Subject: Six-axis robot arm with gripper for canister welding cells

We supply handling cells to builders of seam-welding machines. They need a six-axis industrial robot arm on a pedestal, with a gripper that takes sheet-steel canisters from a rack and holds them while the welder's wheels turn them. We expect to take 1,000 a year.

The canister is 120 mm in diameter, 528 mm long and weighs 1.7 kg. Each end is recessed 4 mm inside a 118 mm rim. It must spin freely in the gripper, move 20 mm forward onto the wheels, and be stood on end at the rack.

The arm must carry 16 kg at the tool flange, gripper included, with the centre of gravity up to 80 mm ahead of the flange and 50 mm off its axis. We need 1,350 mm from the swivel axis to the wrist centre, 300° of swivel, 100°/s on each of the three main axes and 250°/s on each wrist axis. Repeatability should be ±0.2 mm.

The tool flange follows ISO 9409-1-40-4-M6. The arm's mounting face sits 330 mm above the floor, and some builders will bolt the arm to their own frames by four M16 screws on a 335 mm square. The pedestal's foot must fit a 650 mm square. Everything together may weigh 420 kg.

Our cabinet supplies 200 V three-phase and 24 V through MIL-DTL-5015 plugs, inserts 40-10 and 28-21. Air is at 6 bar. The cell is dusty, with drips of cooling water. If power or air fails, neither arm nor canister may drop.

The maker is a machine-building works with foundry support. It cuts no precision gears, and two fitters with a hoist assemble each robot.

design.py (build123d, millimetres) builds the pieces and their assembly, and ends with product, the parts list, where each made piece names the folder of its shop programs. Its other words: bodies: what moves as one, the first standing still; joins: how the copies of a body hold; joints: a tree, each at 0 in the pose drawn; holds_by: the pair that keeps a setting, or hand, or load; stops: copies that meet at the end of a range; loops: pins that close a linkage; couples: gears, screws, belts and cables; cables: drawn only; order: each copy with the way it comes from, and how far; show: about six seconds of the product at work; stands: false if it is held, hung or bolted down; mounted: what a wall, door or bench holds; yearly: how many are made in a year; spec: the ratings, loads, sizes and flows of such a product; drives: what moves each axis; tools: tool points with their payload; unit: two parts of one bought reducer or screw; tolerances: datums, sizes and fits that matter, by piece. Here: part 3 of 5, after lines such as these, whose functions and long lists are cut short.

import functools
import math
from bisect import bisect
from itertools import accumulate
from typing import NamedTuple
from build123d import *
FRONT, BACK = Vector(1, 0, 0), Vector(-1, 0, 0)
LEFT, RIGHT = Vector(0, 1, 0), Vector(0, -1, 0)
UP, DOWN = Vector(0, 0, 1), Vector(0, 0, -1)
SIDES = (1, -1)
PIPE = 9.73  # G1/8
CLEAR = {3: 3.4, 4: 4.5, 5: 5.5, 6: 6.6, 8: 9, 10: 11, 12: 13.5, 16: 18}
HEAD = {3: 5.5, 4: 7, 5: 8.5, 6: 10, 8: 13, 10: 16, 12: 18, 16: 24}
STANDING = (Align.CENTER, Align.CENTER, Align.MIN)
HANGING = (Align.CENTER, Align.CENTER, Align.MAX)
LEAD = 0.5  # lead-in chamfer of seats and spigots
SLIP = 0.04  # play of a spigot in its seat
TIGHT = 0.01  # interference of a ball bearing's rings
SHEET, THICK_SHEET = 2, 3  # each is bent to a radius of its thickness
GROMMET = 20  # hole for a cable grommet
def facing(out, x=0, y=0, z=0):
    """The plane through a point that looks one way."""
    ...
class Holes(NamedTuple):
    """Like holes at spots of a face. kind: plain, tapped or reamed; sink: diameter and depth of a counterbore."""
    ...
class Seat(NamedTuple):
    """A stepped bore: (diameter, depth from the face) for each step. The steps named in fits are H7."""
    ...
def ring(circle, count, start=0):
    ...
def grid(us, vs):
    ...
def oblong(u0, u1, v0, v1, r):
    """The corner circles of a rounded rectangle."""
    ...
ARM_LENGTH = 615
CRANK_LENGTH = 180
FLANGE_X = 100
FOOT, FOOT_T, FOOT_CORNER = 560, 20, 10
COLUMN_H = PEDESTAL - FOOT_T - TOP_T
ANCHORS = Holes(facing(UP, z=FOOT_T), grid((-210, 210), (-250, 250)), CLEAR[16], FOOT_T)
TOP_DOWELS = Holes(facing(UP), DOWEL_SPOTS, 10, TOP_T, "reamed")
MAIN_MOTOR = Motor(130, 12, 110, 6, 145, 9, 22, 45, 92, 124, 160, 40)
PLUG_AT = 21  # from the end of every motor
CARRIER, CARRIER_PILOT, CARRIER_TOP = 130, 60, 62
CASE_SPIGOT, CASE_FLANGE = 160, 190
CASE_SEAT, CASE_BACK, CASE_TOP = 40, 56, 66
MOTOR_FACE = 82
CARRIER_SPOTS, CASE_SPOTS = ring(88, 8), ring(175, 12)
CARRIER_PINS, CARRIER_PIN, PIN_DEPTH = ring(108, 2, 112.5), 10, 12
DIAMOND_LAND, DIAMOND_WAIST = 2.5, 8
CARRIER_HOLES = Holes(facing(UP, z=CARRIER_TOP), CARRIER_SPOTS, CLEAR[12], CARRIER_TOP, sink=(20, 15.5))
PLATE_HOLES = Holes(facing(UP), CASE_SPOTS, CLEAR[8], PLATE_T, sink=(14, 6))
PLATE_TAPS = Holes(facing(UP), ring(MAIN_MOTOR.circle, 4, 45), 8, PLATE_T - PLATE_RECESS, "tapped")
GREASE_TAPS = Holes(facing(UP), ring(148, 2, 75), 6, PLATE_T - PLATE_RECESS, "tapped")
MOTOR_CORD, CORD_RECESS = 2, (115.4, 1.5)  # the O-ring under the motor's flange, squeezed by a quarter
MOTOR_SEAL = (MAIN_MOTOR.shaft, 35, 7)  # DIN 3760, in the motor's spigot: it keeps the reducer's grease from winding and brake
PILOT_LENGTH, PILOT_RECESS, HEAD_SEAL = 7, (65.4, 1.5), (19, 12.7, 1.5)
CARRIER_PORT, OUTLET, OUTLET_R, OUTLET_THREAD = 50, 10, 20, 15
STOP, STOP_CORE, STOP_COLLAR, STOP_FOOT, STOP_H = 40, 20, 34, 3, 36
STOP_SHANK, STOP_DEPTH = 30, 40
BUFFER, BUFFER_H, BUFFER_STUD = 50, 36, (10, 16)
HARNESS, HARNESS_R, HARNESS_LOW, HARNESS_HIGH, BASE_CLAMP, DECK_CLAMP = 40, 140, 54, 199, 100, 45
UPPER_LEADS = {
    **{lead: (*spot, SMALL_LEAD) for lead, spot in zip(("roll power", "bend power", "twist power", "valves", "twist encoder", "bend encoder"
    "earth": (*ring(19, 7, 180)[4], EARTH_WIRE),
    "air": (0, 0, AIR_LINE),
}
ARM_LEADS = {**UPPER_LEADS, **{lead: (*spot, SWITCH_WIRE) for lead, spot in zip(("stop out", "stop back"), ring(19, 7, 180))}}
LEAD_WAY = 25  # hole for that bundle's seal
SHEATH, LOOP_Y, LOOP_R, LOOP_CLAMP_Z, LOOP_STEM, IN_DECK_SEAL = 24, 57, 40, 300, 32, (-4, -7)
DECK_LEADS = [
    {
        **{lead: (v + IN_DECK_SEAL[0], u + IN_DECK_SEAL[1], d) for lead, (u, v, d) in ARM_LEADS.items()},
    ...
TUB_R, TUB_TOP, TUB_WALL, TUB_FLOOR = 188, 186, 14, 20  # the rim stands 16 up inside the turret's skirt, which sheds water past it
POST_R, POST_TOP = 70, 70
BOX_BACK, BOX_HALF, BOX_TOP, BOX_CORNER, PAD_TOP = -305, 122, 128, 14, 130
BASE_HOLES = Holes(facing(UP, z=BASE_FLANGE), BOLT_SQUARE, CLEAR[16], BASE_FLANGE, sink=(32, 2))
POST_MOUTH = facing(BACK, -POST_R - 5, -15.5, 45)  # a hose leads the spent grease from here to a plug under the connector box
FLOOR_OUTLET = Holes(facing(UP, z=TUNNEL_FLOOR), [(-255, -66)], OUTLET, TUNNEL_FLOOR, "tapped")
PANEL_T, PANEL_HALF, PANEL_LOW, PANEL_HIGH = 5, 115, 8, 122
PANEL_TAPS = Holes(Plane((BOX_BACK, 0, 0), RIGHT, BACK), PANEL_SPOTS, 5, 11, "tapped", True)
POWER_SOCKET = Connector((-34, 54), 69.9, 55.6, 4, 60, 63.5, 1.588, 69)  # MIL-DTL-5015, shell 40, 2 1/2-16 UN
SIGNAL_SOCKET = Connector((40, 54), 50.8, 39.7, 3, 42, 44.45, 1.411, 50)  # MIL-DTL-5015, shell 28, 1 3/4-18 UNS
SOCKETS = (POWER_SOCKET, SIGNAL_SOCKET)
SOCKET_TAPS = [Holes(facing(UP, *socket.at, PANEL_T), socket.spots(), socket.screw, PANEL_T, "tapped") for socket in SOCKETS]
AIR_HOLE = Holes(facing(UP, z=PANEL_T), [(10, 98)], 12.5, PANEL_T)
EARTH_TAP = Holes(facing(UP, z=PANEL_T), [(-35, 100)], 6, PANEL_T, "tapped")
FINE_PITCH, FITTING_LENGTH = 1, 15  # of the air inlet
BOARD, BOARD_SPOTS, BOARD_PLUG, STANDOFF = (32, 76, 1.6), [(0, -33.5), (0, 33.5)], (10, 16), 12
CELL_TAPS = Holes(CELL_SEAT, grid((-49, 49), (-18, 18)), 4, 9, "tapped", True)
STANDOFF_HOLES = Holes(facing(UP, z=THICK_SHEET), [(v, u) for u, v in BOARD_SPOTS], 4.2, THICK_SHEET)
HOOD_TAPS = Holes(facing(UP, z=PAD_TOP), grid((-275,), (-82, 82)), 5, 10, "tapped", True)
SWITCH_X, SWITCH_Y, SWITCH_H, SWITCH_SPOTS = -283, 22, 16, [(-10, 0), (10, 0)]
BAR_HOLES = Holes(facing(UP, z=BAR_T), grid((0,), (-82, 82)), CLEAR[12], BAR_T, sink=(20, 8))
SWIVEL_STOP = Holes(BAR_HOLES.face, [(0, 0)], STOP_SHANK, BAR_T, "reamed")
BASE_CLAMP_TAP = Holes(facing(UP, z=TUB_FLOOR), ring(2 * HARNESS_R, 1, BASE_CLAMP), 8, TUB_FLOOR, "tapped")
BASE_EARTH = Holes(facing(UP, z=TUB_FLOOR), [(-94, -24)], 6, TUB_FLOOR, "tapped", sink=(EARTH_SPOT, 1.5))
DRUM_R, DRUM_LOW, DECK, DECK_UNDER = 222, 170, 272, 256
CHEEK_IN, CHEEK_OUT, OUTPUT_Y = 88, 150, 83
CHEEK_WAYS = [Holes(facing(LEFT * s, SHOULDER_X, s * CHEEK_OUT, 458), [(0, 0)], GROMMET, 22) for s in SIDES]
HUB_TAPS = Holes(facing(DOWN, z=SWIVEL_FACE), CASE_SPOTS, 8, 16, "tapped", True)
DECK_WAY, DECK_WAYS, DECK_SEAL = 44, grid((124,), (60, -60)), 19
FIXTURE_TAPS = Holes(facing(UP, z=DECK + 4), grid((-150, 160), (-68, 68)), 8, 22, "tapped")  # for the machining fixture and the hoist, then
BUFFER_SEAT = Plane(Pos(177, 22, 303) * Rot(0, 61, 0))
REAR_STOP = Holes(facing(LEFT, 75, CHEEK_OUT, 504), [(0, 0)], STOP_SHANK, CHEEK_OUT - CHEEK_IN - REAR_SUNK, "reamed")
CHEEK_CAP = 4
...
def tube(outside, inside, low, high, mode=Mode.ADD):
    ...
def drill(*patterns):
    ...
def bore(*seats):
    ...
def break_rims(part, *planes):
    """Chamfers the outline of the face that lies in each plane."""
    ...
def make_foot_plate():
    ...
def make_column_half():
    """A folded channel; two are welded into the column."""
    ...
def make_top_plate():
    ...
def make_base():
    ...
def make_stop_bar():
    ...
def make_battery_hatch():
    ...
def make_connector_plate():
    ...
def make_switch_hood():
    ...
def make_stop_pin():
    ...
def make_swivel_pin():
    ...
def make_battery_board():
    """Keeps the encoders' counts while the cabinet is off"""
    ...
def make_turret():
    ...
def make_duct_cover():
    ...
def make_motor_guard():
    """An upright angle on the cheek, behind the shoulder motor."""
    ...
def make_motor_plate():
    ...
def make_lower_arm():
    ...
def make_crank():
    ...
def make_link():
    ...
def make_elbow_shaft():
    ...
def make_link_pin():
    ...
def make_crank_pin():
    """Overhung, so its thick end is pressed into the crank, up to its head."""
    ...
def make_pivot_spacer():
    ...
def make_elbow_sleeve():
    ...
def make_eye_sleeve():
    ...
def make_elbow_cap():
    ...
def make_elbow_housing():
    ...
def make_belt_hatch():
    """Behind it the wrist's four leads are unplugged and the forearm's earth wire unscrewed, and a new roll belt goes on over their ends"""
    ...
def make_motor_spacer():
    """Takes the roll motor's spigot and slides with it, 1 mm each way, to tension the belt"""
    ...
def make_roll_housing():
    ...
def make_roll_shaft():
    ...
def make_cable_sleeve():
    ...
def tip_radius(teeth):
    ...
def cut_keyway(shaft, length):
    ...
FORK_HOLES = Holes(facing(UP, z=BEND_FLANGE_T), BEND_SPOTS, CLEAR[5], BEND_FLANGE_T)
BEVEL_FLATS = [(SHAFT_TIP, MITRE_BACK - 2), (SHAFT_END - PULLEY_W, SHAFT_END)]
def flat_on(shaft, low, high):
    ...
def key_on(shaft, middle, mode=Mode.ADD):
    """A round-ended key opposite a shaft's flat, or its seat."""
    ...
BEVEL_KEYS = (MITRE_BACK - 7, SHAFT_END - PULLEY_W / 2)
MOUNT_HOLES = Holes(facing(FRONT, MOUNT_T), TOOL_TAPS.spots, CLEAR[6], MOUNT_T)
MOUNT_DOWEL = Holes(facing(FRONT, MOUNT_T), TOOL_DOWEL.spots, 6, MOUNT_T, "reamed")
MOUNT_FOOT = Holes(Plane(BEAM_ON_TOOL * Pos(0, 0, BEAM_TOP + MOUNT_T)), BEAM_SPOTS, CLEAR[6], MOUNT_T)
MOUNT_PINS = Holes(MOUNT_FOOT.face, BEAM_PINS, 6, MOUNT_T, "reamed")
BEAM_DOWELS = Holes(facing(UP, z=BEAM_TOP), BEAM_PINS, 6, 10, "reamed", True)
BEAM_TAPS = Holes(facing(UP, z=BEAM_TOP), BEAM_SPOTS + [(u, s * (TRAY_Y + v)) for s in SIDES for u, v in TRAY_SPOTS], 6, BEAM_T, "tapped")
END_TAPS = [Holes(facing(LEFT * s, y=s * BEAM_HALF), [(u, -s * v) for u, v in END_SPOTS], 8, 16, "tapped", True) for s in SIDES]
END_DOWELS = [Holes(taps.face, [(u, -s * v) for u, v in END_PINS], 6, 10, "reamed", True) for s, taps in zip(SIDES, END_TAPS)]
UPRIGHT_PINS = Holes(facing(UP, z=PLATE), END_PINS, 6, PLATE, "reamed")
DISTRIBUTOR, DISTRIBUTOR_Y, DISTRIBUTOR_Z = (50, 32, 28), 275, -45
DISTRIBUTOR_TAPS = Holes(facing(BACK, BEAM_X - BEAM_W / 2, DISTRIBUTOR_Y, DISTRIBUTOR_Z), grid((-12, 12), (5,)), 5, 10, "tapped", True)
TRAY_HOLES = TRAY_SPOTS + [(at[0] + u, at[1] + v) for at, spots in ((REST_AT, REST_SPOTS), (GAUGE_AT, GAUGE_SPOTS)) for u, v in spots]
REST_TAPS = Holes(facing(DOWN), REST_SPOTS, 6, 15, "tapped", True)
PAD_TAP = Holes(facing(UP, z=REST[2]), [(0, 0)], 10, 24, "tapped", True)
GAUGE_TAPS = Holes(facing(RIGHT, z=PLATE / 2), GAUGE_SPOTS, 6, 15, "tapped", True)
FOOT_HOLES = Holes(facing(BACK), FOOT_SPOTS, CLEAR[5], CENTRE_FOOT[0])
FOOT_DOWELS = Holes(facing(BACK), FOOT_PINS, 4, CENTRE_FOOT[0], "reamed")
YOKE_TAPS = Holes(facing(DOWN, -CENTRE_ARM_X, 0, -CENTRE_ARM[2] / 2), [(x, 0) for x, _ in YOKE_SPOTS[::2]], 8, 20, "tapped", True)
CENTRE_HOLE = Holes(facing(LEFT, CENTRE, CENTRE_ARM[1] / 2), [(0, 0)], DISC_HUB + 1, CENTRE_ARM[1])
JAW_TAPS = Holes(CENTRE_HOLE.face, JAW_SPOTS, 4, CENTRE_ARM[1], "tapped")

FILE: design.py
DISC_OUTSIDE = steps((CANISTER - 2.6, -CANISTER_RIM, 0), (DISC, 0, DISC_T - 2), (DISC_HUB, DISC_T - 2, DISC_H), lead=1)
DISC_SEAT = Seat(facing(UP, z=DISC_H), [(CENTRE_BEARING[1] - TIGHT, DISC_H - DISC_FLOOR), (18, DISC_H + CANISTER_RIM)], (CENTRE_BEARING[1] - TIGHT,))
DISC_GROOVE = (CENTRE_CLIP[0], DISC_CLIP, DISC_CLIP + CENTRE_CLIP[2] + 0.1)


def make_gripper_mount():
    """An angle from the tool flange to the beam, which stands askew to the flange"""
    with BuildPart() as part:
        foot = BEAM_TOP + MOUNT_T
        with BuildSketch(Plane.XZ):
            Polygon((0, BEAM_TOP), (MOUNT_LENGTH, BEAM_TOP), (MOUNT_LENGTH, foot), (MOUNT_T, foot), (MOUNT_T, MOUNT_TOP), (0, MOUNT_TOP), align=None)
        extrude(amount=MOUNT_HALF, both=True)
        spigot = (FLANGE_BORE - SLIP) / 2
        spin([(0, 0), (spigot, 0), (spigot, MOUNT_SPIGOT - LEAD), (spigot - LEAD, MOUNT_SPIGOT), (0, MOUNT_SPIGOT)], facing(BACK))
        drill(MOUNT_HOLES, MOUNT_DOWEL, MOUNT_FOOT, MOUNT_PINS)
    return part.part


def make_gripper_beam():
    with BuildPart() as part:
        with Locations((BEAM_X, 0, BEAM_TOP)):
            Box(BEAM_W, 2 * BEAM_HALF, BEAM_T, align=HANGING)
        drill(BEAM_TAPS, BEAM_DOWELS, DISTRIBUTOR_TAPS, *END_TAPS, *END_DOWELS)
    return part.part


def make_upright():
    with BuildPart() as part:
        prism(UPRIGHT, Plane.XY, PLATE)
        prism(UPRIGHT_WINDOW, Plane.XY, PLATE, Mode.SUBTRACT)
        with Locations(*END_SPOTS, *FEED_SPOTS):
            Hole(CLEAR[8] / 2)
        drill(UPRIGHT_PINS)
    return part.part


def make_tray():
    with BuildPart() as part:
        prism(TRAY, Plane.XY.offset(-PLATE / 2), PLATE)
        with Locations(*TRAY_HOLES):
            Hole(CLEAR[6] / 2)
    return part.part


def make_rest_block():
    with BuildPart() as part:
        Box(*REST, align=STANDING)
        drill(REST_TAPS, PAD_TAP)
    return part.part


def make_docking_post():
    """The slotted plate at a tray's outer end."""
    with BuildPart() as part:
        prism(oblong(-GAUGE[0] / 2, GAUGE[0] / 2, 0, GAUGE[1], 2), Plane.XY, PLATE)
        prism(GAUGE_WINDOW, Plane.XY, PLATE, Mode.SUBTRACT)
        drill(GAUGE_TAPS)
    return part.part


def make_centre_arm():
    with BuildPart() as part:
        Box(*CENTRE_ARM, align=(Align.MIN, Align.CENTER, Align.CENTER))
        Box(*CENTRE_FOOT, CENTRE_ARM[2], align=(Align.MIN, Align.CENTER, Align.CENTER))
        drill(FOOT_HOLES, FOOT_DOWELS, CENTRE_HOLE, JAW_TAPS, YOKE_TAPS)
    return part.part


def make_feed_yoke():
    """Ties the two centre arms together behind the canister, so that the feed cylinders keep step."""
    with BuildPart() as part:
        prism(YOKE, Plane.XY, YOKE_T)
        break_rims(part, facing(DOWN), facing(UP, z=YOKE_T))
        with Locations(*YOKE_SPOTS):
            Hole(CLEAR[8] / 2)
    return part.part


def make_centre_disc():
    with BuildPart() as part:
        turned(DISC_OUTSIDE)
        bore(DISC_SEAT)
        tube(DISC_GROOVE[0], 0, *DISC_GROOVE[1:], Mode.SUBTRACT)
    return part.part


# ---- Bought parts
def hexagon(across, low, high, mode=Mode.ADD):
    with BuildSketch(Plane.XY.offset(low)) as sketch:
        RegularPolygon(across / 2, 6, major_radius=False)
    extrude(sketch.sketch, high - low, mode=mode)


@functools.cache
def make_ring(outside, inside, width):
    """A washer, a seal or a sealing cap."""
    with BuildPart() as part:
        tube(outside, inside, 0, width)
    return part.part


def race(bearing):
    return bearing[0] + 0.32 * (bearing[1] - bearing[0])


def make_inner_ring(bearing):
    return make_ring(race(bearing), bearing[0], bearing[2])


def make_outer_ring(bearing):
    return make_ring(bearing[1], race(bearing) + 0.5, bearing[2])


def make_tapered_ring(seat, play):
    """Cone or cup of a pivot's bearing; the rollers are drawn with the cone"""
    with BuildPart() as part:
        spin([(seat / 2, 0), (17.5 + play, 0), (21.5 + play, PIVOT_WIDTH), (seat / 2, PIVOT_WIDTH)])
    return part.part


def make_centre_ring(seat, play):
    """Inner or outer ring of a live centre's bearing; the two rows of balls are drawn with the inner ring"""
    land, width = CENTRE_SHIM[0] / 2 + 0.25 + play, CENTRE_BEARING[2]
    rows = [(land + rise, row * width + along) for row in (0.3, 0.7) for rise, along in ((0, -1.5), (1.5, 0), (0, 1.5))]
    with BuildPart() as part:
        spin([(seat / 2, 0), (land, 0), *rows, (land, width), (seat / 2, width)])
    return part.part


@functools.cache
def make_lip_seal(shaft, outside, width):
    r, rim = shaft / 2, outside / 2
    with BuildPart() as part:
        spin([(rim, 0), (rim, width), (r + 1, width), (r - 0.2, 1.5), (r + 0.6, 0.5), (r + 2, 0.5), (r + 2.5, width - 2), (rim - 2, width - 2), (rim - 2, 0)])
    return part.part


@functools.cache
def make_circlip(groove=CIRCLIP_GROOVE, inside=41, width=CIRCLIP_W):
    with BuildPart() as part:
        tube(groove, inside, -width / 2, width / 2)
        with Locations((inside / 2 + 1.5, 0)):
            Box(10, 10, 4, mode=Mode.SUBTRACT)
    return part.part


def make_e_clip():
    with BuildPart() as part:
        tube(2 * CLIP_GROOVE, CLIP_GROOVE, 0, 1)
        with Locations((CLIP_GROOVE, 0)):
            Box(2 * CLIP_GROOVE, 6.5, 4, mode=Mode.SUBTRACT)
    return part.part


@functools.cache
def make_screw(d, length):
    with BuildPart() as part:
        turned([(0.4 * d, -length), (d / 2, 0.1 * d - length), (d / 2, 0), (HEAD[d] / 2, 0), (HEAD[d] / 2, 0.9 * d), (0.45 * HEAD[d], d)])
        hexagon({3: 2.5, 4: 3, 5: 4, 6: 5, 8: 6, 10: 8, 12: 10, 16: 14}[d], 0.45 * d, d, Mode.SUBTRACT)
    return part.part


@functools.cache
def make_set_screw(d, length):
    with BuildPart() as part:
        turned([(0.38 * d, -length), (d / 2, 0.12 * d - length), (d / 2, 0)])
        hexagon(d / 2, -0.45 * d, 0, Mode.SUBTRACT)
    return part.part


@functools.cache
def make_dowel(d, length):
    with BuildPart() as part:
        turned(steps((d, 0, length), lead=0.6))
    return part.part


def make_diamond_pin():
    """A round shank above the joint, and under it a head that is ground away to two lands, on Y."""
    head, land, waist = (CARRIER_PIN - SLIP) / 2, DIAMOND_LAND / 2, DIAMOND_WAIST / 2
    edge = math.sqrt(head**2 - land**2)
    with BuildPart() as part:
        turned(steps((2 * head, -PIN_DEPTH, 0), (CARRIER_PIN, 0, PIN_DEPTH), lead=0.8))
        with BuildSketch():
            with PolarLocations(0, 2):
                Polygon((waist, 0), (2 * land - waist, -2 * edge), (CARRIER_PIN, 0), (2 * land - waist, 2 * edge), align=None)
        extrude(amount=-PIN_DEPTH, mode=Mode.SUBTRACT)
    return part.part


def make_anchor():
    """What stands above the floor of an anchor with its washer and nut."""
    with BuildPart() as part:
        turned(steps((16, -FOOT_T, 0), (30, 0, 3), (16, 3, 55)))
        hexagon(24, 3, 18)
    return part.part


LOCKNUT_H = 8


def make_locknut():
    with BuildPart() as part:
        turned(steps((36, 0, LOCKNUT_H)), PIN_THREAD)
        with PolarLocations(18, 4):
            Box(4, 5, 3 * LOCKNUT_H, mode=Mode.SUBTRACT)
    return part.part


def motor_section(motor, low, high, less=0):
    """A length of a motor's case, its corners cut back to clear the flange screws."""
    with BuildSketch(Plane.XY.offset(low)) as section:
        Rectangle(motor.square - less, motor.square - less)
        if motor is MAIN_MOTOR:
            Rectangle(motor.square - less, motor.square - less, rotation=45, mode=Mode.INTERSECT)
        else:
            with PolarLocations(motor.circle / 2 + 6, 4, 45):
                Circle(motor.hole + 5.5, mode=Mode.SUBTRACT)
        fillet(section.vertices(), 8 if motor is MAIN_MOTOR else 1.5)
    extrude(section.sketch, high - low)


POWER, SIGNAL = -1, 1


def plug_tip(motor, side=0):
    """Where a lead leaves one of a motor's two keyed plugs, or the roll motor's lead outlets."""
    return (motor.square / 2 + min(motor.plug, 22), side * max(motor.plug, 14) / 4, motor.length - PLUG_AT)


def motor_plug(motor, side, root):
    x, y, z = plug_tip(motor, side)
    with Locations((x, y, z)):
        Box(x - root, 2 * abs(y) - 0.4, max(0.7 * motor.plug, 7), align=(Align.MAX, Align.CENTER, Align.CENTER))


@functools.cache
def make_stator(motor):
    with BuildPart() as part:
        with BuildSketch():
            Rectangle(motor.square, motor.square)
            Circle(motor.circle / 2 + motor.hole + 1, mode=Mode.INTERSECT)
            with PolarLocations(motor.circle / 2, 4, 45):
                Circle(motor.hole / 2, mode=Mode.SUBTRACT)
        extrude(amount=motor.flange)
        motor_section(motor, motor.flange, motor.stator, 3)
        flank, (_, y, z) = motor.square / 2, plug_tip(motor, POWER)
        for inner, end in ((flank - 2, motor.stator), (flank - 0.8, z)):  # the duct from the winding to its plug
            prism(oblong(inner, flank + 2, 1.8 * y, 0.2 * y, 0), Plane.XY.offset(motor.stator - 10), end - motor.stator + 10)
        motor_plug(motor, POWER, flank)
        turned(steps((motor.spigot - SLIP, -motor.spigot_length, 1)))
        tube(motor.shaft + 0.1, 0, -motor.flange, motor.stator, Mode.SUBTRACT)
        tube(motor.square / 2 + 1, 0, 1.5 * motor.flange, motor.stator, Mode.SUBTRACT)
        if motor is MAIN_MOTOR:
            tube(MOTOR_SEAL[1], 0, -motor.spigot_length, MOTOR_SEAL[2] - motor.spigot_length, Mode.SUBTRACT)
    return part.part


KEY_W, KEY_TOP, KEY_LENGTH, END_THREAD = 6, 13.5, 30, 16  # DIN 6885


@functools.cache
def make_rotor(motor):
    with BuildPart() as part:
        turned(steps((motor.shaft, -motor.reach, 1.5 * motor.flange + 0.1), (motor.square / 2, 1.5 * motor.flange + 0.1, motor.stator - 0.1), (motor.shaft, motor.stator - 0.1, motor.brake + 8)))
        if motor is MAIN_MOTOR:
            with Locations((0, 0, -motor.reach)):
                Box(KEY_TOP, KEY_W, KEY_LENGTH, align=(Align.MIN, Align.CENTER, Align.MIN))
            tube(6, 0, -motor.reach, END_THREAD - motor.reach, Mode.SUBTRACT)
        else:
            flat_on(motor.shaft, -motor.reach, -10)
            key_on(motor.shaft, PULLEY_W / 2 - motor.reach)
    return part.part


@functools.cache
def make_brake(motor):
    with BuildPart() as part:
        motor_section(motor, motor.stator, motor.stator + 2, 6)
        motor_section(motor, motor.stator + 2, motor.brake, 2)
        tube(motor.shaft + 0.1, 0, motor.stator, motor.brake, Mode.SUBTRACT)
    return part.part


@functools.cache
def make_encoder(motor):
    with BuildPart() as part:
        motor_section(motor, motor.brake, motor.length, 18 if motor is MAIN_MOTOR else 4)
        fillet(part.faces().sort_by(Axis.Z)[-1].edges(), 3)
        motor_plug(motor, SIGNAL, motor.square / 4)
        if motor is MAIN_MOTOR:
            with Locations(*[(u, v, motor.length - 2) for u, v in ring(motor.square - 34, 4, 45)]):  # the cover's screws
                add(make_screw(4, 10))
        tube(motor.shaft + 0.1, 0, motor.brake, motor.brake + 9, Mode.SUBTRACT)
    return part.part


O_RING_AT = 61


def make_reducer_case():
    with BuildPart() as part:
        turned(steps((CASE_SPIGOT - SLIP, 4, CASE_SEAT), (CASE_FLANGE, CASE_SEAT, CASE_BACK), (CASE_SPIGOT - SLIP, CASE_BACK, CASE_TOP)), CARRIER + 0.1)
        tube(CARRIER + 10.1, 0, 13.9, 56.1, Mode.SUBTRACT)
        tube(CASE_FLANGE, 155, O_RING_AT - 2, O_RING_AT + 2, Mode.SUBTRACT)
        drill(Holes(facing(UP, z=CASE_BACK), CASE_SPOTS, CLEAR[8], CASE_BACK - CASE_SEAT))
    return part.part


def make_reducer_carrier():
    with BuildPart() as part:
        turned(steps((CARRIER_PILOT - SLIP, -PILOT_LENGTH, 0), (CARRIER, 0, 14), (CARRIER + 10, 14, 56), (CARRIER, 56, CARRIER_TOP)))
        bore(Seat(facing(DOWN, z=-PILOT_LENGTH), [(CARRIER_PORT, PILOT_LENGTH), (37, PILOT_LENGTH + CARRIER_TOP)]))
        with Locations(Rot(0, 0, 22.5) * facing(FRONT, z=20).location):
            Cylinder(5, CASE_SPIGOT, mode=Mode.SUBTRACT)
        drill(CARRIER_HOLES, Holes(facing(UP, z=PIN_DEPTH + 1), CARRIER_PINS, CARRIER_PIN, PIN_DEPTH + 1))
    return part.part


GEAR_END = -MAIN_MOTOR.reach - 18


def make_input_gear():
    with BuildPart() as part:
        turned(steps((24, GEAR_END, GEAR_END + 12), (36, GEAR_END + 12, -10)), CLEAR[6])
        tube(MAIN_MOTOR.shaft + 0.02, 0, -MAIN_MOTOR.reach, 0, Mode.SUBTRACT)
        with Locations((0, 0, -MAIN_MOTOR.reach)):
            Box(KEY_TOP + 0.3, KEY_W + 0.02, MAIN_MOTOR.reach, align=(Align.MIN, Align.CENTER, Align.MIN), mode=Mode.SUBTRACT)
        with BuildSketch(Plane.XY.offset(GEAR_END)):
            with PolarLocations(10.5, 14):
                Polygon((-1.9, -0.6), (1.6, -2), (1.6, 2), (-1.9, 0.6), align=None)
        extrude(amount=12, mode=Mode.SUBTRACT)
    return part.part


def make_o_ring(inside, cord):
    with BuildPart() as part:
        Torus((inside + cord) / 2, cord / 2)
    return part.part


ROLL_CASE_HOLES = Holes(facing(UP, z=ROLL_FLANGE_T), ROLL_SPOTS, CLEAR[4], ROLL_FLANGE_T)
ROLL_OUT_TAPS = Holes(facing(UP), ROLL_OUT_SPOTS, 5, 13, "tapped")
BEND_OUT_TAPS = Holes(facing(DOWN, z=BEND_OUT - BEND_SEAT), BEND_OUT_SPOTS, 6, 11, "tapped")
TWIST_CASE_HOLES = Holes(facing(UP, z=TWIST_SEAT + TWIST_FLANGE_T), TWIST_SPOTS, CLEAR[4], TWIST_FLANGE_T)
TWIST_OUT_TAPS = Holes(facing(UP, z=-FLANGE_T), FLANGE_HOLES.spots, 4, 11, "tapped")


def make_roll_case():
    with BuildPart() as part:
        turned(steps((ROLL_SPIGOT - SLIP, -12, 0), (ROLL_FLANGE - SLIP, 0, ROLL_FLANGE_T), (92, ROLL_FLANGE_T, 42)), ROLL_INPUT + 0.1)
        spin([(0, 1.9), (35.05, 1.9), (35.05, 23.9), (44.05, 23.9), (44.05, 36.1), (42.05, 36.1), (42.05, 42), (0, 42)], mode=Mode.SUBTRACT)
        drill(ROLL_CASE_HOLES)
    return part.part


def make_roll_output():
    """Flexspline and inner race of the crossed-roller bearing."""
    with BuildPart() as part:
        turned(steps((70, 2 - ROLL_OUT, 24 - ROLL_OUT), (88, 24 - ROLL_OUT, 36 - ROLL_OUT), (84, 36 - ROLL_OUT, 0)), ROLL_INPUT + 0.1)
        tube(66, 0, -ROLL_OUT, 18.1 - ROLL_OUT, Mode.SUBTRACT)
        tube(SHAFT_PILOT, 0, -5, 0, Mode.SUBTRACT)
        drill(ROLL_OUT_TAPS)
    return part.part


def make_roll_wave():
    end = EAR_X + DRIVEN_AT - PULLEY_W - NOSE_X
    with BuildPart() as part:
        turned(steps((ROLL_INPUT, end, 2), (65.8, 2, 18), (ROLL_INPUT, 18, ROLL_OUT - 7)), 29)
        flat_on(ROLL_INPUT, end, end + PULLEY_W)
        key_on(ROLL_INPUT, end + PULLEY_W / 2)
    return part.part


def make_bend_case():
    face = BEND_OUT - BEND_SEAT
    with BuildPart() as part:
        turned(steps((BEND_SPIGOT - SLIP, face + 3, 0), (BEND_FLANGE, 0, BEND_FLANGE_T), (66, BEND_FLANGE_T, face + BEND_LENGTH)), SMALL_SHAFT + 0.1)
        spin([(0, face), (28.05, face), (28.05, -21.1), (31.05, -21.1), (31.05, -10.9), (27.05, -10.9), (27.05, 9.1), (0, 9.1)], mode=Mode.SUBTRACT)
        drill(FORK_HOLES)
    return part.part


def make_bend_output():
    face = BEND_OUT - BEND_SEAT
    with BuildPart() as part:
        turned(steps((BEND_PILOT - SLIP, face - 5, face), (56, face, -21), (62, -21, -11), (54, -11, 9)))
        tube(51, 0, -11, 9, Mode.SUBTRACT)
        drill(BEND_OUT_TAPS)
    return part.part


def make_bend_wave():
    end = SHAFT_END - BEND_SEAT
    with BuildPart() as part:
        turned(steps((SHAFT_COLLAR, -10.9, -1), (50.8, -1, 9), (SMALL_SHAFT, 9, end)))
        flat_on(SMALL_SHAFT, end - PULLEY_W, end)
        key_on(SMALL_SHAFT, end - PULLEY_W / 2)
    return part.part


def make_twist_case():
    back, top = FLANGE_X - FLANGE_T - TWIST_LENGTH, TWIST_SEAT + TWIST_FLANGE_T
    with BuildPart() as part:
        turned(steps((48, back, TWIST_FLOOR + 1), (TWIST_SPIGOT - SLIP, TWIST_FLOOR + 1, TWIST_SEAT), (TWIST_FLANGE, TWIST_SEAT, top)), SHAFT_COLLAR + 0.1)
        spin([(0, 53.9), (23.05, 53.9), (23.05, 70.9), (28.05, 70.9), (28.05, 78.1), (26.05, 78.1), (26.05, top), (0, top)], mode=Mode.SUBTRACT)
        drill(TWIST_CASE_HOLES)
    return part.part


def make_twist_output():
    with BuildPart() as part:
        turned(steps((46, -46, -29), (56, -29, -22), (52, -22, -FLANGE_T), (FLANGE_PILOT - SLIP, -FLANGE_T, 5 - FLANGE_T)))
        tube(43, 0, -46, -35.9, Mode.SUBTRACT)
        drill(TWIST_OUT_TAPS, TOOL_DOWEL._replace(depth=FLANGE_T + 6))
    return part.part


def make_twist_wave():
    with BuildPart() as part:
        turned(steps((SMALL_SHAFT, SHAFT_TIP, MITRE_BACK), (SHAFT_COLLAR, MITRE_BACK, 54), (42.8, 54, 64)))
        flat_on(SMALL_SHAFT, *BEVEL_FLATS[0])
        key_on(SMALL_SHAFT, BEVEL_KEYS[0])
    return part.part


MITRE_TAP = Holes(facing(FRONT, 11, 0, MITRE_SCREW), [(0, 0)], 4, 7, "tapped")


def make_mitre_gear():
    """The apex of its pitch cone lies at the origin."""
    m, cone = MITRE_MODULE, MITRE_MODULE * MITRE_TEETH / math.sqrt(2)
    toe = 1 - MITRE_FACE / cone
    root = [((cone - 1.25 * m) * f / math.sqrt(2), (cone + 1.25 * m) * f / math.sqrt(2)) for f in (toe, 1)]
    flank = [(0.95, -1.5), (0.93, -0.8), (0.74, 0), (0.56, 0.5), (0.31, 1)]
    outline = flank + [(-w, h) for w, h in flank[::-1]]
    with BuildPart() as tooth:
        for f in (toe + 0.002, 0.998):
            with BuildSketch(Plane(Vector(1, 0, 1).normalized() * cone * f, RIGHT, (1, 0, 1))):
                Polygon(*[(w * m * f, h * m * f) for w, h in outline], align=None)
        loft()
    with BuildPart() as part:
        turned([(root[0][0] - 1, root[0][1] + 1), *root, (11, sum(root[1]) - 11), (11, MITRE_BACK)], SMALL_SHAFT)
        with PolarLocations(0, MITRE_TEETH):
            add(tooth.part)
        cut_keyway(SMALL_SHAFT, MITRE_BACK)
        drill(MITRE_TAP)
    return part.part


def make_belt(centres, teeth=SMALL_TEETH):
    """From the motor's pulley along X; its teeth are drawn on the free runs only"""
    wheels = [(0, 0, tip_radius(SMALL_TEETH) + 0.03), (centres, 0, tip_radius(teeth) + 0.03)]
    first, second = tangents(wheels)
    runs = [Edge.make_line(first[2], second[0]), Edge.make_line(second[2], first[0])]
    with BuildPart() as part:
        with BuildSketch():
            add(contour(wheels, inset=-1.6))
            add(contour(wheels), mode=Mode.SUBTRACT)
            with Locations(*[run @ (s / run.length) for run in runs for s in range(3 * BELT_PITCH, centres - 2 * BELT_PITCH - 2, BELT_PITCH)]):
                Circle(1.5)
        extrude(amount=-BELT_W)
    return part.part


def make_buffer():
    with BuildPart() as part:
        turned([(STOP / 2, STOP_FOOT), (STOP / 2, STOP_H, 2)], STOP_CORE - 0.6)
    return part.part


def make_front_buffer():
    with BuildPart() as part:
        turned([*steps((BUFFER_STUD[0], -BUFFER_STUD[1], 0))[:2], (BUFFER_STUD[0] / 2, 0), (BUFFER / 2, 0), (BUFFER / 2, BUFFER_H, 5)])
    return part.part


def make_limit_switch():
    with BuildPart() as part:
        Box(32, 16, SWITCH_H, align=STANDING)
        prism([(14, 10, 2), (54, 21, 2)], Plane.XZ.offset(-1.5), 3)
        with Locations((54, 0, 21)):
            Cylinder(5, 12, align=STANDING)
        with Locations(*SWITCH_SPOTS):
            Hole(CLEAR[4] / 2)
    return part.part


SOCKET_FLANGE, SOCKET_H, SOCKET_BACK, PLUG_LENGTH = 3, 22, 16, 60


def make_socket(socket):
    half, mouth = socket.flange / 2, socket.hole - 3
    with BuildPart() as part:
        prism(oblong(-half, half, -half, half, 5), Plane.XY, SOCKET_FLANGE)
        turned(steps((socket.hole - 1, -SOCKET_BACK, 0), (socket.thread, 0, SOCKET_H)))
        tube(mouth, 0, 10, SOCKET_H, Mode.SUBTRACT)
        with Locations((0, mouth / 2 - 0.5, 10)):
            Box(3, 3, 10, align=STANDING)
        with Locations(*socket.spots()):
            Hole(CLEAR[socket.screw] / 2)
    return part.part


def make_plug(socket):
    with BuildPart() as part:
        turned(steps((socket.plug, 9, 30), (socket.hole + 2, 30, 48), (50, 48, PLUG_LENGTH), lead=1.5))
        tube(socket.thread, 0, 9, SOCKET_H, Mode.SUBTRACT)
    return part.part


@functools.cache
def make_fitting(thread, length, across, body, height):
    """A threaded part with a hexagon: plug, hose fitting, grease nipple or silencer."""
    with BuildPart() as part:
        turned(steps((thread, -length, 0), (body, 0, height)))
        hexagon(across, 0, min(across / 2, height / 2, 8))
    return part.part


LUG_T, LUG_LENGTH, LUG_BARREL = 0.8, 18, 4


def make_earth_lug():
    """Its barrel is cranked up, clear of the spot face's rim."""
    with BuildPart() as part:
        prism([(0, 0, 5.5), (5.5, 0, 2)], Plane.XY, LUG_T)
        prism(oblong(6.2, 7, -1, 1, 0), Plane.XY, LUG_BARREL)
        prism(oblong(6.2, LUG_LENGTH, -2.2, 2.2, 0), Plane.XY.offset(LUG_BARREL / 2), LUG_BARREL)
        Hole(3.2)
    return part.part


def make_nut(d, across, height):
    with BuildPart() as part:
        hexagon(across, 0, height)
        Hole(d / 2)
    return part.part


def make_harness_clamp(stem, bundle=HARNESS):
    with BuildPart() as part:
        turned(steps((8, -12, 0), (13, 0, stem - bundle / 2 - 1)))
        with Locations(facing(LEFT, z=stem)):
            Cylinder(bundle / 2 + 3, 14)
            Cylinder(bundle / 2, 14, mode=Mode.SUBTRACT)
    return part.part


GREASE_HOSE, HOSE_TAIL, HOSE_THREAD, ELBOW_H = 12, 22, 7, 14


def make_elbow_fitting(thread, length, across, height, reach):
    """Its head swivels, and takes a hose along X."""
    with BuildPart() as part:
        add(make_fitting(thread, length, across, across - 1, height + across / 2))
        with Locations(facing(FRONT, z=height)):
            Cylinder(across / 2 - 1, reach, align=STANDING)
    return part.part


@functools.cache
def make_grommet(hole, length):
    """Its lip catches behind the wall."""
    with BuildPart() as part:
        turned([(hole / 2 - 0.5, -length - 2), (hole / 2 + 1, -length), *steps((hole + 0.3, -length, 0), (hole + 5, 0, 2))[1:]], hole - 3)
    return part.part


SEAL_OVERSIZE = {DECK_WAY: 2.5, LEAD_WAY: 1.1}


def make_lead_seal(hole, length, leads):
    """A slit rubber plug with a hole for each lead; squeezed by its bore, it seals and grips them."""
    with BuildPart() as part:
        turned(steps((hole + SEAL_OVERSIZE[hole], -length, 0), lead=2))
        for u, v, d in leads.values():
            with Locations((u, v)):
                Hole(d / 2)
    return part.part


def make_bung():
    with BuildPart() as part:
        turned(steps(*[(BULKHEAD_HOLE + (2 if k % 2 else 0.6), BULKHEAD * k / 5, BULKHEAD * (k + 1) / 5) for k in range(5)]))
    return part.part


COUPLER_TAP = Holes(facing(DOWN), [(0, 0)], 4, 9, "tapped")


def make_coupler(shell, key):
    """An in-line socket on a foot, with its plug in; the rib on its shell lies over the key."""
    with BuildPart() as part:
        Box(shell - 3, 16, COUPLER_H, align=STANDING)
        ends = steps((shell - 2, -COUPLER_LENGTH / 2, -10), (shell, -10, 10), (shell - 2, 10, COUPLER_LENGTH / 2))
        spin([(0, ends[0][1]), *ends, (0, ends[-1][1])], facing(LEFT, z=COUPLER_H))
        with Locations(Pos(0, 0, COUPLER_H) * Rot(0, key, 0)):
            Box(2, 12, shell / 2 + 1, align=STANDING)
        drill(COUPLER_TAP)
    return part.part


VALVES = (-52, 52, -42, 22)
PORT_TAPS = Holes(facing(UP, z=THICK_SHEET + 12), VALVE_PORTS, PIPE, 12, "tapped")
LID_TAPS = Holes(facing(UP, z=VALVE_BOX[2]), LID_SPOTS, 5, 13, "tapped")


def make_valve_block():
    with BuildPart() as part:
        prism(oblong(*VALVES, 2), Plane.XY.offset(THICK_SHEET), VALVE_BOX[2] - THICK_SHEET)
        with Locations(*[(u, VALVES[3] + 12, VALVE_BOX[2] / 2) for u, _ in HOSE_PORTS]):
            Box(24, 24, 36)
        drill(PORT_TAPS, LID_TAPS)
    return part.part


CLIP_H, GLAND_TILT, GLAND_ENDS = 21, 25, (-36, 58)
CLIP_TAP = Holes(facing(DOWN), [(0, 0)], UPPER_STUD[0], UPPER_STUD[1] + 1.5, "tapped")


def make_conduit_holder(tilt, ends):
    with BuildPart() as part:
        Box(20, 20, CLIP_H, align=STANDING)
        with Locations(Pos(0, 0, CLIP_H + 5) * Rot(0, 90 - tilt, 0) * Pos(0, 0, ends[0])):
            Cylinder(CONDUIT / 2 + 3.5, ends[1] - ends[0], align=STANDING)
            Cylinder(CONDUIT / 2 + 0.3, ends[1] - ends[0], align=STANDING, mode=Mode.SUBTRACT)
        drill(CLIP_TAP)
    return part.part


def make_air_distributor():
    with BuildPart() as part:
        Box(*DISTRIBUTOR, align=STANDING)
        with Locations(*DISTRIBUTOR_TAPS.spots):
            Hole(CLEAR[5] / 2)
    return part.part


FEED_TAPS = [Holes(facing(LEFT * s, y=s * FEED_SQUARE / 2), [(u, 0) for u, _ in FEED_SPOTS], 8, 10, "tapped") for s in SIDES]
FEED_BACK, FEED_ROD, END_PLATE = FEED_NOSE - FEED_LENGTH, 16, 10

FEED_PORTS, THROTTLE_H = Holes(facing(DOWN, z=-FEED_SQUARE / 2), grid((-60, -112), (0,)), 5, 5, "tapped"), 26
END_PLATE_TAPS = Holes(facing(UP, z=CENTRE_ARM_X), FOOT_SPOTS, 5, END_PLATE, "tapped")
END_PLATE_DOWELS = FOOT_DOWELS._replace(face=END_PLATE_TAPS.face)


def make_feed_cylinder():
    half = FEED_SQUARE / 2
    with BuildPart() as part:
        prism(oblong(-half, half, -half, half, 4), facing(FRONT, FEED_BACK), FEED_LENGTH)
        spin([(0, -105), (12.55, -105), (12.55, FEED_STROKE - 90), (FEED_ROD / 2 + 0.05, FEED_STROKE - 90), (FEED_ROD / 2 + 0.05, FEED_NOSE), (0, FEED_NOSE)], facing(FRONT), Mode.SUBTRACT)
        drill(*FEED_TAPS, FEED_PORTS)
    return part.part


def make_feed_rod():
    with BuildPart() as part:
        turned(steps((25, -105, -90), (FEED_ROD, -90, CENTRE_ARM_X - 1)))
        prism(oblong(*[s * END_PLATE_W / 2 for s in (-1, 1, -1, 1)], 4), Plane.XY.offset(CENTRE_ARM_X - END_PLATE), END_PLATE)
        drill(END_PLATE_TAPS, END_PLATE_DOWELS)
    return part.part


JAW_FACE = FEED_Y + CENTRE_ARM[1] / 2
JAW_REACH = JAW_FACE - CANISTER_HALF - DISC_CLIP - CENTRE_SHIM[2]
ROD_TAP = Holes(facing(DOWN, z=-JAW_REACH), [(0, 0)], 6, 12, "tapped")
JAW_HOLES = Holes(facing(UP, z=JAW_LENGTH), JAW_SPOTS, CLEAR[4], JAW_LENGTH, sink=(7.5, 4))


def make_jaw_cylinder(piston, reserve):
    gland, wall = JAW_ROD / 2 + 0.05, piston / 2 + 0.05
    with BuildPart() as part:
        prism(oblong(-18, 18, -18, 18, 4), Plane.XY, JAW_LENGTH)
        spin([(0, 0), (gland, 0), (gland, 8 - reserve), (wall, 8 - reserve), (wall, 16 + JAW_STROKE), (0, 16 + JAW_STROKE)], mode=Mode.SUBTRACT)
        drill(JAW_HOLES)
    return part.part


def make_jaw_rod(piston):
    with BuildPart() as part:
        turned(steps((JAW_ROD, -JAW_REACH, 8), (piston, 8, 16)))
        drill(ROD_TAP)
    return part.part


CENTRE_THREAD = 11


def make_centre_screw():
    shoulder = CENTRE_BEARING[2] + CENTRE_SHIM[2]
    with BuildPart() as part:
        turned(steps((ROD_TAP.d, -CENTRE_THREAD, 0), (CENTRE_BEARING[0], 0, shoulder), (13, shoulder, shoulder + 5.5), lead=0.3))
        hexagon(4, shoulder + 2, shoulder + 5.5, Mode.SUBTRACT)
    return part.part


PAD_H = FEED_Z - CANISTER / 2 - (BEAM_TOP - BEAM_T + REST[2]) - 0.5


def make_rest_pad():
    with BuildPart() as part:
        turned(steps((10, -18, PAD_H - 36), (20, PAD_H - 36, PAD_H - 10), (28, PAD_H - 10, PAD_H)))
        hexagon(16, 0, 6)
    return part.part


def make_canister():
    r, end = CANISTER / 2, CANISTER_HALF - CANISTER_RIM
    with BuildPart() as part:
        spin([(r - 1, -CANISTER_HALF), (r, -CANISTER_HALF), (r, CANISTER_HALF), (r - 1, CANISTER_HALF), (r - 1, end), (20, end), (20, end - 1), (r - 1, end - 1), (r - 1, 1 - end), (20, 1 - end), (20, -end), (r - 1, -end)])
    return part.part


# ---- Places of the copies
def at(frame, out, x=0, y=0, z=0):
    return frame * facing(out, x, y, z).location


def lift(height):
    return Pos(0, 0, height)


def spread(frames, places, piece):
    return [frame * place * piece for frame in frames for place in places]


# Swivel, shoulder, elbow
DRIVES = [TURRET_AT * lift(POST_TOP), *[at(SHOULDER_AT, LEFT * s, y=s * OUTPUT_Y) for s in SIDES]]
CARRIERS = [BASE_AT * lift(POST_TOP), ARM_AT * ARM_PILOT.face.location, CRANK_AT * CRANK_PILOT.face.location]
MAIN_MOTORS = [drive * lift(MOTOR_FACE) * Rot(0, 0, turn) for drive, turn in zip(DRIVES, (0, 90, -90))]
# Elbow, upper eye, lower eye: frame, half width, seat of the nut
PIVOTS = [(at(ARM_AT, LEFT, ARM_LENGTH), LUG_HALF, FORK_OUT), (at(ELBOW_AT, LEFT, -CRANK_LENGTH), EYE_HALF, CLEVIS_OUT), (at(CRANK_AT, RIGHT, -CRANK_LENGTH), EYE_HALF, -CRANK_BOSS)]
PIVOT_ENDS = [frame * way * lift(half) for frame, half, _ in PIVOTS for way in (Location(), OVER)]
CIRCLIPS = [at(ELBOW_AT, LEFT, y=s * LUG_CLIP) for s in SIDES] + [at(LINK_AT, LEFT, ARM_LENGTH), at(LINK_AT, LEFT) * Rot(0, 0, 180)]
# Roll, bend, twist
SMALL_MOTORS = [ELBOW_AT * EAR_TAPS.face.location * lift(MOTOR_SPACER) * Rot(0, 0, 180), *[FOREARM_AT * taps.face.location * Rot(0, 180, 0) for taps in FLOOR_TAPS]]
BEND_AT, HOLDER_AT = [FOREARM_AT * taps.face.location for taps in BEND_TAPS]
TWIST_AT, TRUNNION_AT = at(WRIST_AT, FRONT), at(WRIST_AT, RIGHT)
BEVEL_AT = TRUNNION_AT * Rot(0, 0, 180 / MITRE_TEETH)
DRIVERS = [motor * OVER * lift(DRIVER_AT + spacer) for motor, spacer in zip(SMALL_MOTORS, (MOTOR_SPACER, 0, 0))]
DRIVEN = [NOSE_AT * lift(EAR_X + DRIVEN_AT - NOSE_X) * OVER, BEND_AT * lift(SHAFT_END - BEND_SEAT) * OVER, BEVEL_AT * lift(SHAFT_END) * OVER]
SHAFTS = [ROLL_MOTOR.shaft, WRIST_MOTOR.shaft, WRIST_MOTOR.shaft, SMALL_SHAFT, SMALL_SHAFT]
SET_SCREWS = [at(frame, FRONT, shaft / 2 - FLAT + 6, 0, (PULLEY_W + PULLEY_RIM) / 2) for frame, shaft in zip(DRIVERS + DRIVEN[1:], SHAFTS)]
SET_SCREWS += [at(frame, FRONT, SMALL_SHAFT / 2 - FLAT + 6, 0, MITRE_SCREW) for frame in (TWIST_AT, BEVEL_AT)]
SHORT_SET_SCREW = at(DRIVEN[0], FRONT, ROLL_INPUT / 2 - FLAT + 4, 0, (PULLEY_W + PULLEY_RIM) / 2)
COVERS = [FOREARM_AT * taps.face.location for taps in COVER_TAPS]
DUCT_AT = TURRET_AT * DUCT_TAPS.face.location
STAY_AT = FOREARM_AT * STAY_SEAT.location
POST_AT = NOSE_AT * POST_TAP.heads()[0] * Rot(0, 0, -90)
# Inside of the connector plate, base, turret, lower arm, elbow housing, forearm, elbow housing again, outside of the connector plate
EARTHED = [(BASE_AT, BASE_EARTH, 180), (TURRET_AT, TURRET_EARTH, -90), (ARM_AT, ARM_EARTH, -22), (ELBOW_AT, HOUSING_EARTH, -90), (FOREARM_AT, FOREARM_EARTH, 180), (ELBOW_AT, ONWARD_EARTH, -90), (PANEL_AT, EARTH_TAP, -10)]
LUGS = [PANEL_AT * EARTH_TAP.places(-PANEL_T)[0] * OVER, *[frame * tap.heads()[0] * Rot(0, 0, turn) for frame, tap, turn in EARTHED]]
# Swivel, shoulder, linkage
STOPS = [BAR_AT * SWIVEL_STOP.heads()[0], TURRET_AT * REAR_STOP.places(-REAR_STOP.depth)[0] * OVER, ARM_AT * LINK_STOP.heads()[0]]
SWITCHES = [BASE_AT * Pos(SWITCH_X, s * SWITCH_Y, PAD_TOP) for s in SIDES] + [TURRET_AT * seat.location for seat in SHOULDER_SWITCHES] + [ARM_AT * seat.location for seat in LINK_SWITCHES]
# Lower eye and wrist have a nipple; where a link passes close, a flush plug gives way to the grease gun's adapter
NIPPLES = [LINK_AT * EYE_GREASE[0].heads()[0], WRIST_AT * WRIST_GREASE[0].heads()[0]]
GREASE_PLUGS = [frame * tap.places(-0.5)[0] for frame, tap in ((LINK_AT, EYE_GREASE[1]), (ELBOW_AT, LUG_GREASE), (WRIST_AT, WRIST_GREASE[1]))]
DRAIN_PLUGS = [BASE_AT * FLOOR_OUTLET.places(-FLOOR_OUTLET.depth)[0] * OVER, ARM_AT * ARM_MOUTH.location * lift(-2), CRANK_AT * CRANK_MOUTH.location * lift(-0.5)]
DRAIN_ELBOW_AT = BASE_AT * FLOOR_OUTLET.heads()[0] * Rot(0, 0, 30)
LOOP_CLAMP_AT = TURRET_AT * LOOP_CLAMP_TAP.places(-LOOP_POST)[0] * OVER
BOARD_AT = CELL_AT * lift(THICK_SHEET - STANDOFF) * OVER * Rot(0, 0, 90)
DECK_SEALS = [TURRET_AT * Pos(x, y, DECK_UNDER + DECK_SEAL) for x, y in DECK_WAYS]
HATCH_AT = ELBOW_AT * HATCH_TAPS.face.location
COUPLERS = {lead: HATCH_AT * Pos(spot) * OVER for lead, spot in COUPLER_SPOTS.items()}
BOX_GROMMETS = [ELBOW_AT * VALVE_WAY.places(THICK_SHEET)[0], at(VALVE_AT, FRONT, VALVE_BOX[0] / 2, HOSE_Z - VALVE_BOX[1] / 2, VALVE_BOX[2] / 2)]
HOSE_ELBOWS = [VALVE_AT * Pos(spot) * OVER * Rot(0, 0, 30) for spot in HOSE_PORTS]
SOCKETS_AT = [PANEL_AT * Pos(*socket.at, PANEL_T) for socket in SOCKETS]
STATIONS = [GRIPPER_AT * Pos(0, s * FEED_Y, FEED_Z) for s in SIDES]
CENTRE_ARMS = [station * Pos(CENTRE_ARM_X, 0, 0) for station in STATIONS]
YOKE_AT = GRIPPER_AT * lift(FEED_Z - CENTRE_ARM[2] / 2 - YOKE_T)
JAWS = [at(GRIPPER_AT, LEFT * s, CANISTER_X, s * JAW_FACE, FEED_Z) for s in SIDES]
ROD_ENDS = [jaw * ROD_TAP.face.location for jaw in JAWS]
TRAY_TOP = BEAM_TOP - BEAM_T
RESTS = [GRIPPER_AT * Pos(REST_AT[0], s * (TRAY_Y + REST_AT[1]), TRAY_TOP) for s in SIDES]
HERE = [Location()]

if __name__ == "__main__":
    assembly = Compound(
        children=[
            FLOOR_AT * make_foot_plate(),  # Foot plate-1
            *spread([FLOOR_AT * lift(FOOT_T + COLUMN_H / 2)], [Location(), Rot(0, 0, 180)], make_column_half()),  # Column half
            BASE_AT * make_top_plate(),  # Top plate-1
            *spread([FLOOR_AT], ANCHORS.heads(), make_anchor()),  # Anchor
            BASE_AT * make_base(),  # Base-1
            *spread([BASE_AT], TOP_DOWELS.places(-16), make_dowel(10, 32)),  # Base dowel
            *spread([BASE_AT], BASE_HOLES.heads(), make_screw(16, 40)),  # Base screw
            PANEL_AT * make_connector_plate(),  # Connector plate-1
            *spread([BASE_AT], PANEL_TAPS.places(PANEL_T), make_screw(5, 12)),  # Panel screw
            SOCKETS_AT[0] * make_socket(POWER_SOCKET),  # Power socket-1
            SOCKETS_AT[1] * make_socket(SIGNAL_SOCKET),  # Signal socket-1
            SOCKETS_AT[0] * make_plug(POWER_SOCKET),  # Power plug-1
            SOCKETS_AT[1] * make_plug(SIGNAL_SOCKET),  # Signal plug-1
            *spread([PANEL_AT], SOCKET_TAPS[0].places(SOCKET_FLANGE), make_screw(4, 8)),  # Power socket screw
            *spread([PANEL_AT], SOCKET_TAPS[1].places(SOCKET_FLANGE), make_screw(3, 8)),  # Socket screw
            *spread([PANEL_AT], AIR_HOLE.heads(), make_fitting(12, FITTING_LENGTH, 17, 14, 32)),  # Air inlet
            *spread([PANEL_AT], AIR_HOLE.places(-PANEL_T - 6), make_nut(12, 18, 6)),  # Inlet nut
            *spread([PANEL_AT], EARTH_TAP.places(2 * LUG_T), make_screw(6, 16)),  # Earth screw
            *spread(LUGS, [lift(LUG_T)], make_earth_lug()),  # Earth lug
            *spread(LUGS, HERE, make_ring(11, 6.4, LUG_T)),  # Earth lock washer
            LUGS[0] * lift(2 * LUG_T) * make_nut(6, 10, 5.2),  # Earth nut-1
            *spread(LUGS[1:-1], [lift(2 * LUG_T)], make_screw(6, 10)),  # Earth bond screw
            BASE_AT * BASE_CLAMP_TAP.heads()[0] * Rot(0, 0, BASE_CLAMP) * make_harness_clamp(HARNESS_LOW - TUB_FLOOR),  # Base clamp-1
            CELL_AT * make_battery_hatch(),  # Battery hatch-1
            *spread([BASE_AT], CELL_TAPS.places(THICK_SHEET), make_screw(4, 10)),  # Battery screw
            *spread([CELL_AT], STANDOFF_HOLES.places(-STANDOFF), make_ring(STANDOFF_HOLES.d, 3, STANDOFF)),  # Standoff
            BOARD_AT * make_battery_board(),  # Battery board-1
            *spread([CELL_AT], [place * OVER for place in STANDOFF_HOLES.places(-STANDOFF - BOARD[2])], make_screw(3, 8)),  # Board screw
            BASE_AT * lift(PAD_TOP) * make_switch_hood(),  # Switch hood-1
            *spread([BASE_AT], HOOD_TAPS.places(SHEET), make_screw(5, 10)),  # Hood screw
            *spread(SWITCHES, HERE, make_limit_switch()),  # Overrun switch
            *spread(SWITCHES, [Pos(u, v, SWITCH_H) for u, v in SWITCH_SPOTS], make_screw(4, 25)),  # Switch screw
            BAR_AT * make_stop_bar(),  # Stop bar-1
            *spread([BAR_AT], BAR_HOLES.heads(), make_screw(12, 30)),  # Bar screw
            STOPS[0] * make_swivel_pin(),  # Swivel pin-1
            *spread(STOPS[1:], HERE, make_stop_pin()),  # Stop pin
            *spread(STOPS, HERE, make_buffer()),  # Buffer
            BASE_AT * POST_MOUTH.location * make_fitting(OUTLET, HOSE_THREAD, 14, 13, HOSE_TAIL),  # Drain fitting-1
            DRAIN_ELBOW_AT * make_elbow_fitting(OUTLET, HOSE_THREAD, 14, ELBOW_H, HOSE_TAIL),  # Drain elbow-1
            *spread(DRAIN_PLUGS, HERE, make_set_screw(OUTLET, 10)),  # Drain plug
            TURRET_AT * make_turret(),  # Turret-1
            TURRET_AT * BUFFER_SEAT.location * make_front_buffer(),  # Front buffer-1
            TURRET_AT * REAR_STOP.places(-CHEEK_CAP)[0] * make_ring(STOP_SHANK, 0, CHEEK_CAP),  # Cheek cap-1
            LOOP_CLAMP_AT * make_harness_clamp(LOOP_STEM, SHEATH),  # Loop clamp-1
            *spread([TURRET_AT], FIXTURE_TAPS.places(-4.5), make_set_screw(8, 10)),  # Deck plug
            TURRET_AT * DECK_CLAMP_TAP.heads()[0] * Rot(0, 0, -DECK_CLAMP) * make_harness_clamp(DECK_UNDER - HARNESS_HIGH),  # Deck clamp-1
            DECK_SEALS[0] * make_lead_seal(DECK_WAY, DECK_SEAL, DECK_LEADS[0]),  # Left deck seal-1
            DECK_SEALS[1] * make_lead_seal(DECK_WAY, DECK_SEAL, DECK_LEADS[1]),  # Right deck seal-1
            *spread([TURRET_AT], [ways.face.location for ways in CHEEK_WAYS], make_grommet(GROMMET, 17)),  # Cheek grommet
            DUCT_AT * make_duct_cover(),  # Duct cover-1
            *spread([DUCT_AT], [Pos(u, v, THICK_SHEET) for u, v in DUCT_TAPS.spots], make_screw(5, 12)),  # Duct screw
            at(TURRET_AT, LEFT, GUARD_X, CHEEK_OUT, GUARD_LOW) * make_motor_guard(),  # Motor guard-1
            *spread([TURRET_AT], GUARD_TAPS.places(THICK_SHEET), make_screw(6, 10)),  # Guard screw
            *spread(DRIVES, HERE, make_reducer_case()),  # Reducer case
            *spread(CARRIERS, HERE, make_reducer_carrier()),  # Reducer carrier
            *spread(CARRIERS, [lift(-PILOT_RECESS[1] / 2)], make_o_ring(CARRIER_PILOT, MOTOR_CORD)),  # Pilot O-ring
            *spread(CARRIERS, CARRIER_HOLES.heads(), make_ring(*HEAD_SEAL)),  # Head seal
            *spread(CARRIERS, [head * lift(HEAD_SEAL[2]) for head in CARRIER_HOLES.heads()], make_screw(12, 70)),  # Carrier screw
            *spread(CARRIERS, [Plane((u, v, 0), (u, v, 0), UP).location for u, v in CARRIER_PINS], make_diamond_pin()),  # Carrier dowel
            *spread(DRIVES, [lift(O_RING_AT)], make_o_ring(155, 3)),  # O-ring
            *spread(MAIN_MOTORS, [lift(-CORD_RECESS[1] / 2)], make_o_ring(MAIN_MOTOR.spigot, MOTOR_CORD)),  # Motor O-ring
            *spread(MAIN_MOTORS, HERE, make_motor_plate()),  # Motor plate
            *spread([TURRET_AT], HUB_TAPS.places(MOTOR_FACE - CASE_SEAT), make_screw(8, 55)),  # Hub screw
            *spread(MAIN_MOTORS[1:], PLATE_HOLES.heads(), make_screw(8, 50)),  # Cheek screw
            *spread(MAIN_MOTORS, GREASE_TAPS.heads()[:1], make_fitting(6, 6, 8, 6.5, 14)),  # Grease nipple
            *spread(MAIN_MOTORS, GREASE_TAPS.heads()[1:], make_set_screw(6, 8)),  # Vent plug
            *spread(MAIN_MOTORS, HERE, make_stator(MAIN_MOTOR)),  # Main stator
            *spread(MAIN_MOTORS, HERE, make_rotor(MAIN_MOTOR)),  # Main rotor
            *spread(MAIN_MOTORS, HERE, make_brake(MAIN_MOTOR)),  # Main brake
            *spread(MAIN_MOTORS, HERE, make_encoder(MAIN_MOTOR)),  # Main encoder
            *spread(MAIN_MOTORS, [lift(-MAIN_MOTOR.spigot_length)], make_lip_seal(*MOTOR_SEAL)),  # Input seal
            *spread(MAIN_MOTORS, PLATE_TAPS.places(MAIN_MOTOR.flange), make_screw(8, 25)),  # Main motor screw
            *spread(MAIN_MOTORS, HERE, make_input_gear()),  # Input gear
            *spread(MAIN_MOTORS, [lift(GEAR_END) * OVER], make_screw(6, 30)),  # Gear screw
            ARM_AT * make_lower_arm(),  # Lower arm-1
            ARM_AT * HUB_FOOT.location * make_lead_seal(LEAD_WAY, ARM_WALL + 2, ARM_LEADS),  # Arm seal-1
            CRANK_AT * make_crank(),  # Crank-1
            LINK_AT * make_link(),  # Link-1
            *spread([at(ARM_AT, LEFT, y=SUPPORT_Y), NOSE_AT * lift(CONE_LENGTH - NECK_SEAT)], HERE, make_inner_ring(RING_BEARING)),  # Support inner ring
            *spread([at(ARM_AT, LEFT, y=SUPPORT_Y), NOSE_AT * lift(CONE_LENGTH - NECK_SEAT)], HERE, make_outer_ring(RING_BEARING)),  # Support outer ring
            PIVOTS[0][0] * make_elbow_shaft(),  # Elbow shaft-1
            PIVOTS[1][0] * make_link_pin(),  # Link pin-1
            PIVOTS[2][0] * make_crank_pin(),  # Crank pin-1
            *spread(PIVOT_ENDS, [lift(-SEAL_W - 1 - PIVOT_WIDTH)], make_tapered_ring(PIVOT_BORE, 0)),  # Pivot cone
            *spread(PIVOT_ENDS, [lift(-SEAL_W - 1 - PIVOT_WIDTH)], make_tapered_ring(PIVOT_CUP, 0.02)),  # Pivot cup
            *spread(PIVOT_ENDS, [OVER], make_lip_seal(PIN_LAND, PIVOT_CUP, SEAL_W)),  # Pivot seal
            *spread(CIRCLIPS, HERE, make_circlip()),  # Circlip
            PIVOTS[0][0] * make_elbow_sleeve(),  # Elbow sleeve-1
            *spread([frame for frame, _, _ in PIVOTS[1:]], HERE, make_eye_sleeve()),  # Eye sleeve
            *spread(NIPPLES, HERE, make_fitting(6, 6, 8, 6.5, 14)),  # Grease nipple
            *spread(GREASE_PLUGS, HERE, make_set_screw(6, 8)),  # Vent plug
            *spread([frame * OVER * lift(half - SEAL_W - 1) for frame, half, _ in PIVOTS], HERE, make_pivot_spacer()),  # Pivot spacer
            *spread([frame * OVER * lift(far) for frame, _, far in PIVOTS], HERE, make_locknut()),  # Locknut
            *spread([ARM_AT * taps.face.location for taps in CAP_TAPS], HERE, make_elbow_cap()),  # Elbow cap
            *spread([ARM_AT * taps.face.location for taps in CAP_TAPS], CAP_HOLES.heads(), make_screw(4, 10)),  # Cap screw
            ELBOW_AT * make_elbow_housing(),  # Elbow housing-1
            ELBOW_AT * LUG_WAY.places(-LUG_SEAL[0])[0] * make_lead_seal(LEAD_WAY, LUG_SEAL[1], UPPER_LEADS),  # Lug seal-1
            ELBOW_AT * FLANK_WAY.heads()[0] * make_grommet(GROMMET, FLANK_WALL),  # Flank grommet-1
            ELBOW_AT * EAR_SEAT.face.location * lift(-11) * make_ring(47, 0, 10),  # Ear cap-1
            NOSE_AT * make_roll_housing(),  # Roll housing-1
            *spread([NOSE_AT], CONE_HOLES.heads(), make_ring(*CONE_WASHER)),  # Housing washer
            *spread([NOSE_AT * lift(CONE_WASHER[2])], CONE_HOLES.heads(), make_screw(8, 80)),  # Housing screw
            NOSE_AT * make_roll_case(),  # Roll case-1
            SHAFT_AT * make_roll_output(),  # Roll flexspline-1
            NOSE_AT * make_roll_wave(),  # Roll wave generator-1
            *spread([NOSE_AT], ROLL_CASE_HOLES.heads(), make_screw(4, 20)),  # Roll case screw
            SHAFT_AT * make_roll_shaft(),  # Roll shaft-1
            *spread([SHAFT_AT], ROLL_OUT_TAPS.places(SHAFT_FLANGE_T), make_screw(5, 20)),  # Roll shaft screw

            SHAFT_AT * lift(SLEEVE_GRIP - SHAFT_NOSE) * OVER * make_cable_sleeve(),  # Cable sleeve-1
            NOSE_AT * lift(CONE_LENGTH - RING_SEAL) * make_lip_seal(*RING_BEARING[:2], RING_SEAL),  # Neck seal-1
            SMALL_MOTORS[0] * make_stator(ROLL_MOTOR),  # Roll stator-1
            SMALL_MOTORS[0] * make_rotor(ROLL_MOTOR),  # Roll rotor-1
            SMALL_MOTORS[0] * make_brake(ROLL_MOTOR),  # Roll brake-1
            SMALL_MOTORS[0] * make_encoder(ROLL_MOTOR),  # Roll encoder-1
            SMALL_MOTORS[0] * make_motor_spacer(),  # Motor spacer-1
            *spread([ELBOW_AT], EAR_TAPS.places(MOTOR_SPACER + ROLL_MOTOR.flange), make_ring(10, 5.3, 1)),  # Motor washer
            *spread([ELBOW_AT], EAR_TAPS.places(MOTOR_SPACER + ROLL_MOTOR.flange + 1), make_screw(5, 20)),  # Roll motor screw
            HATCH_AT * make_belt_hatch(),  # Belt hatch-1
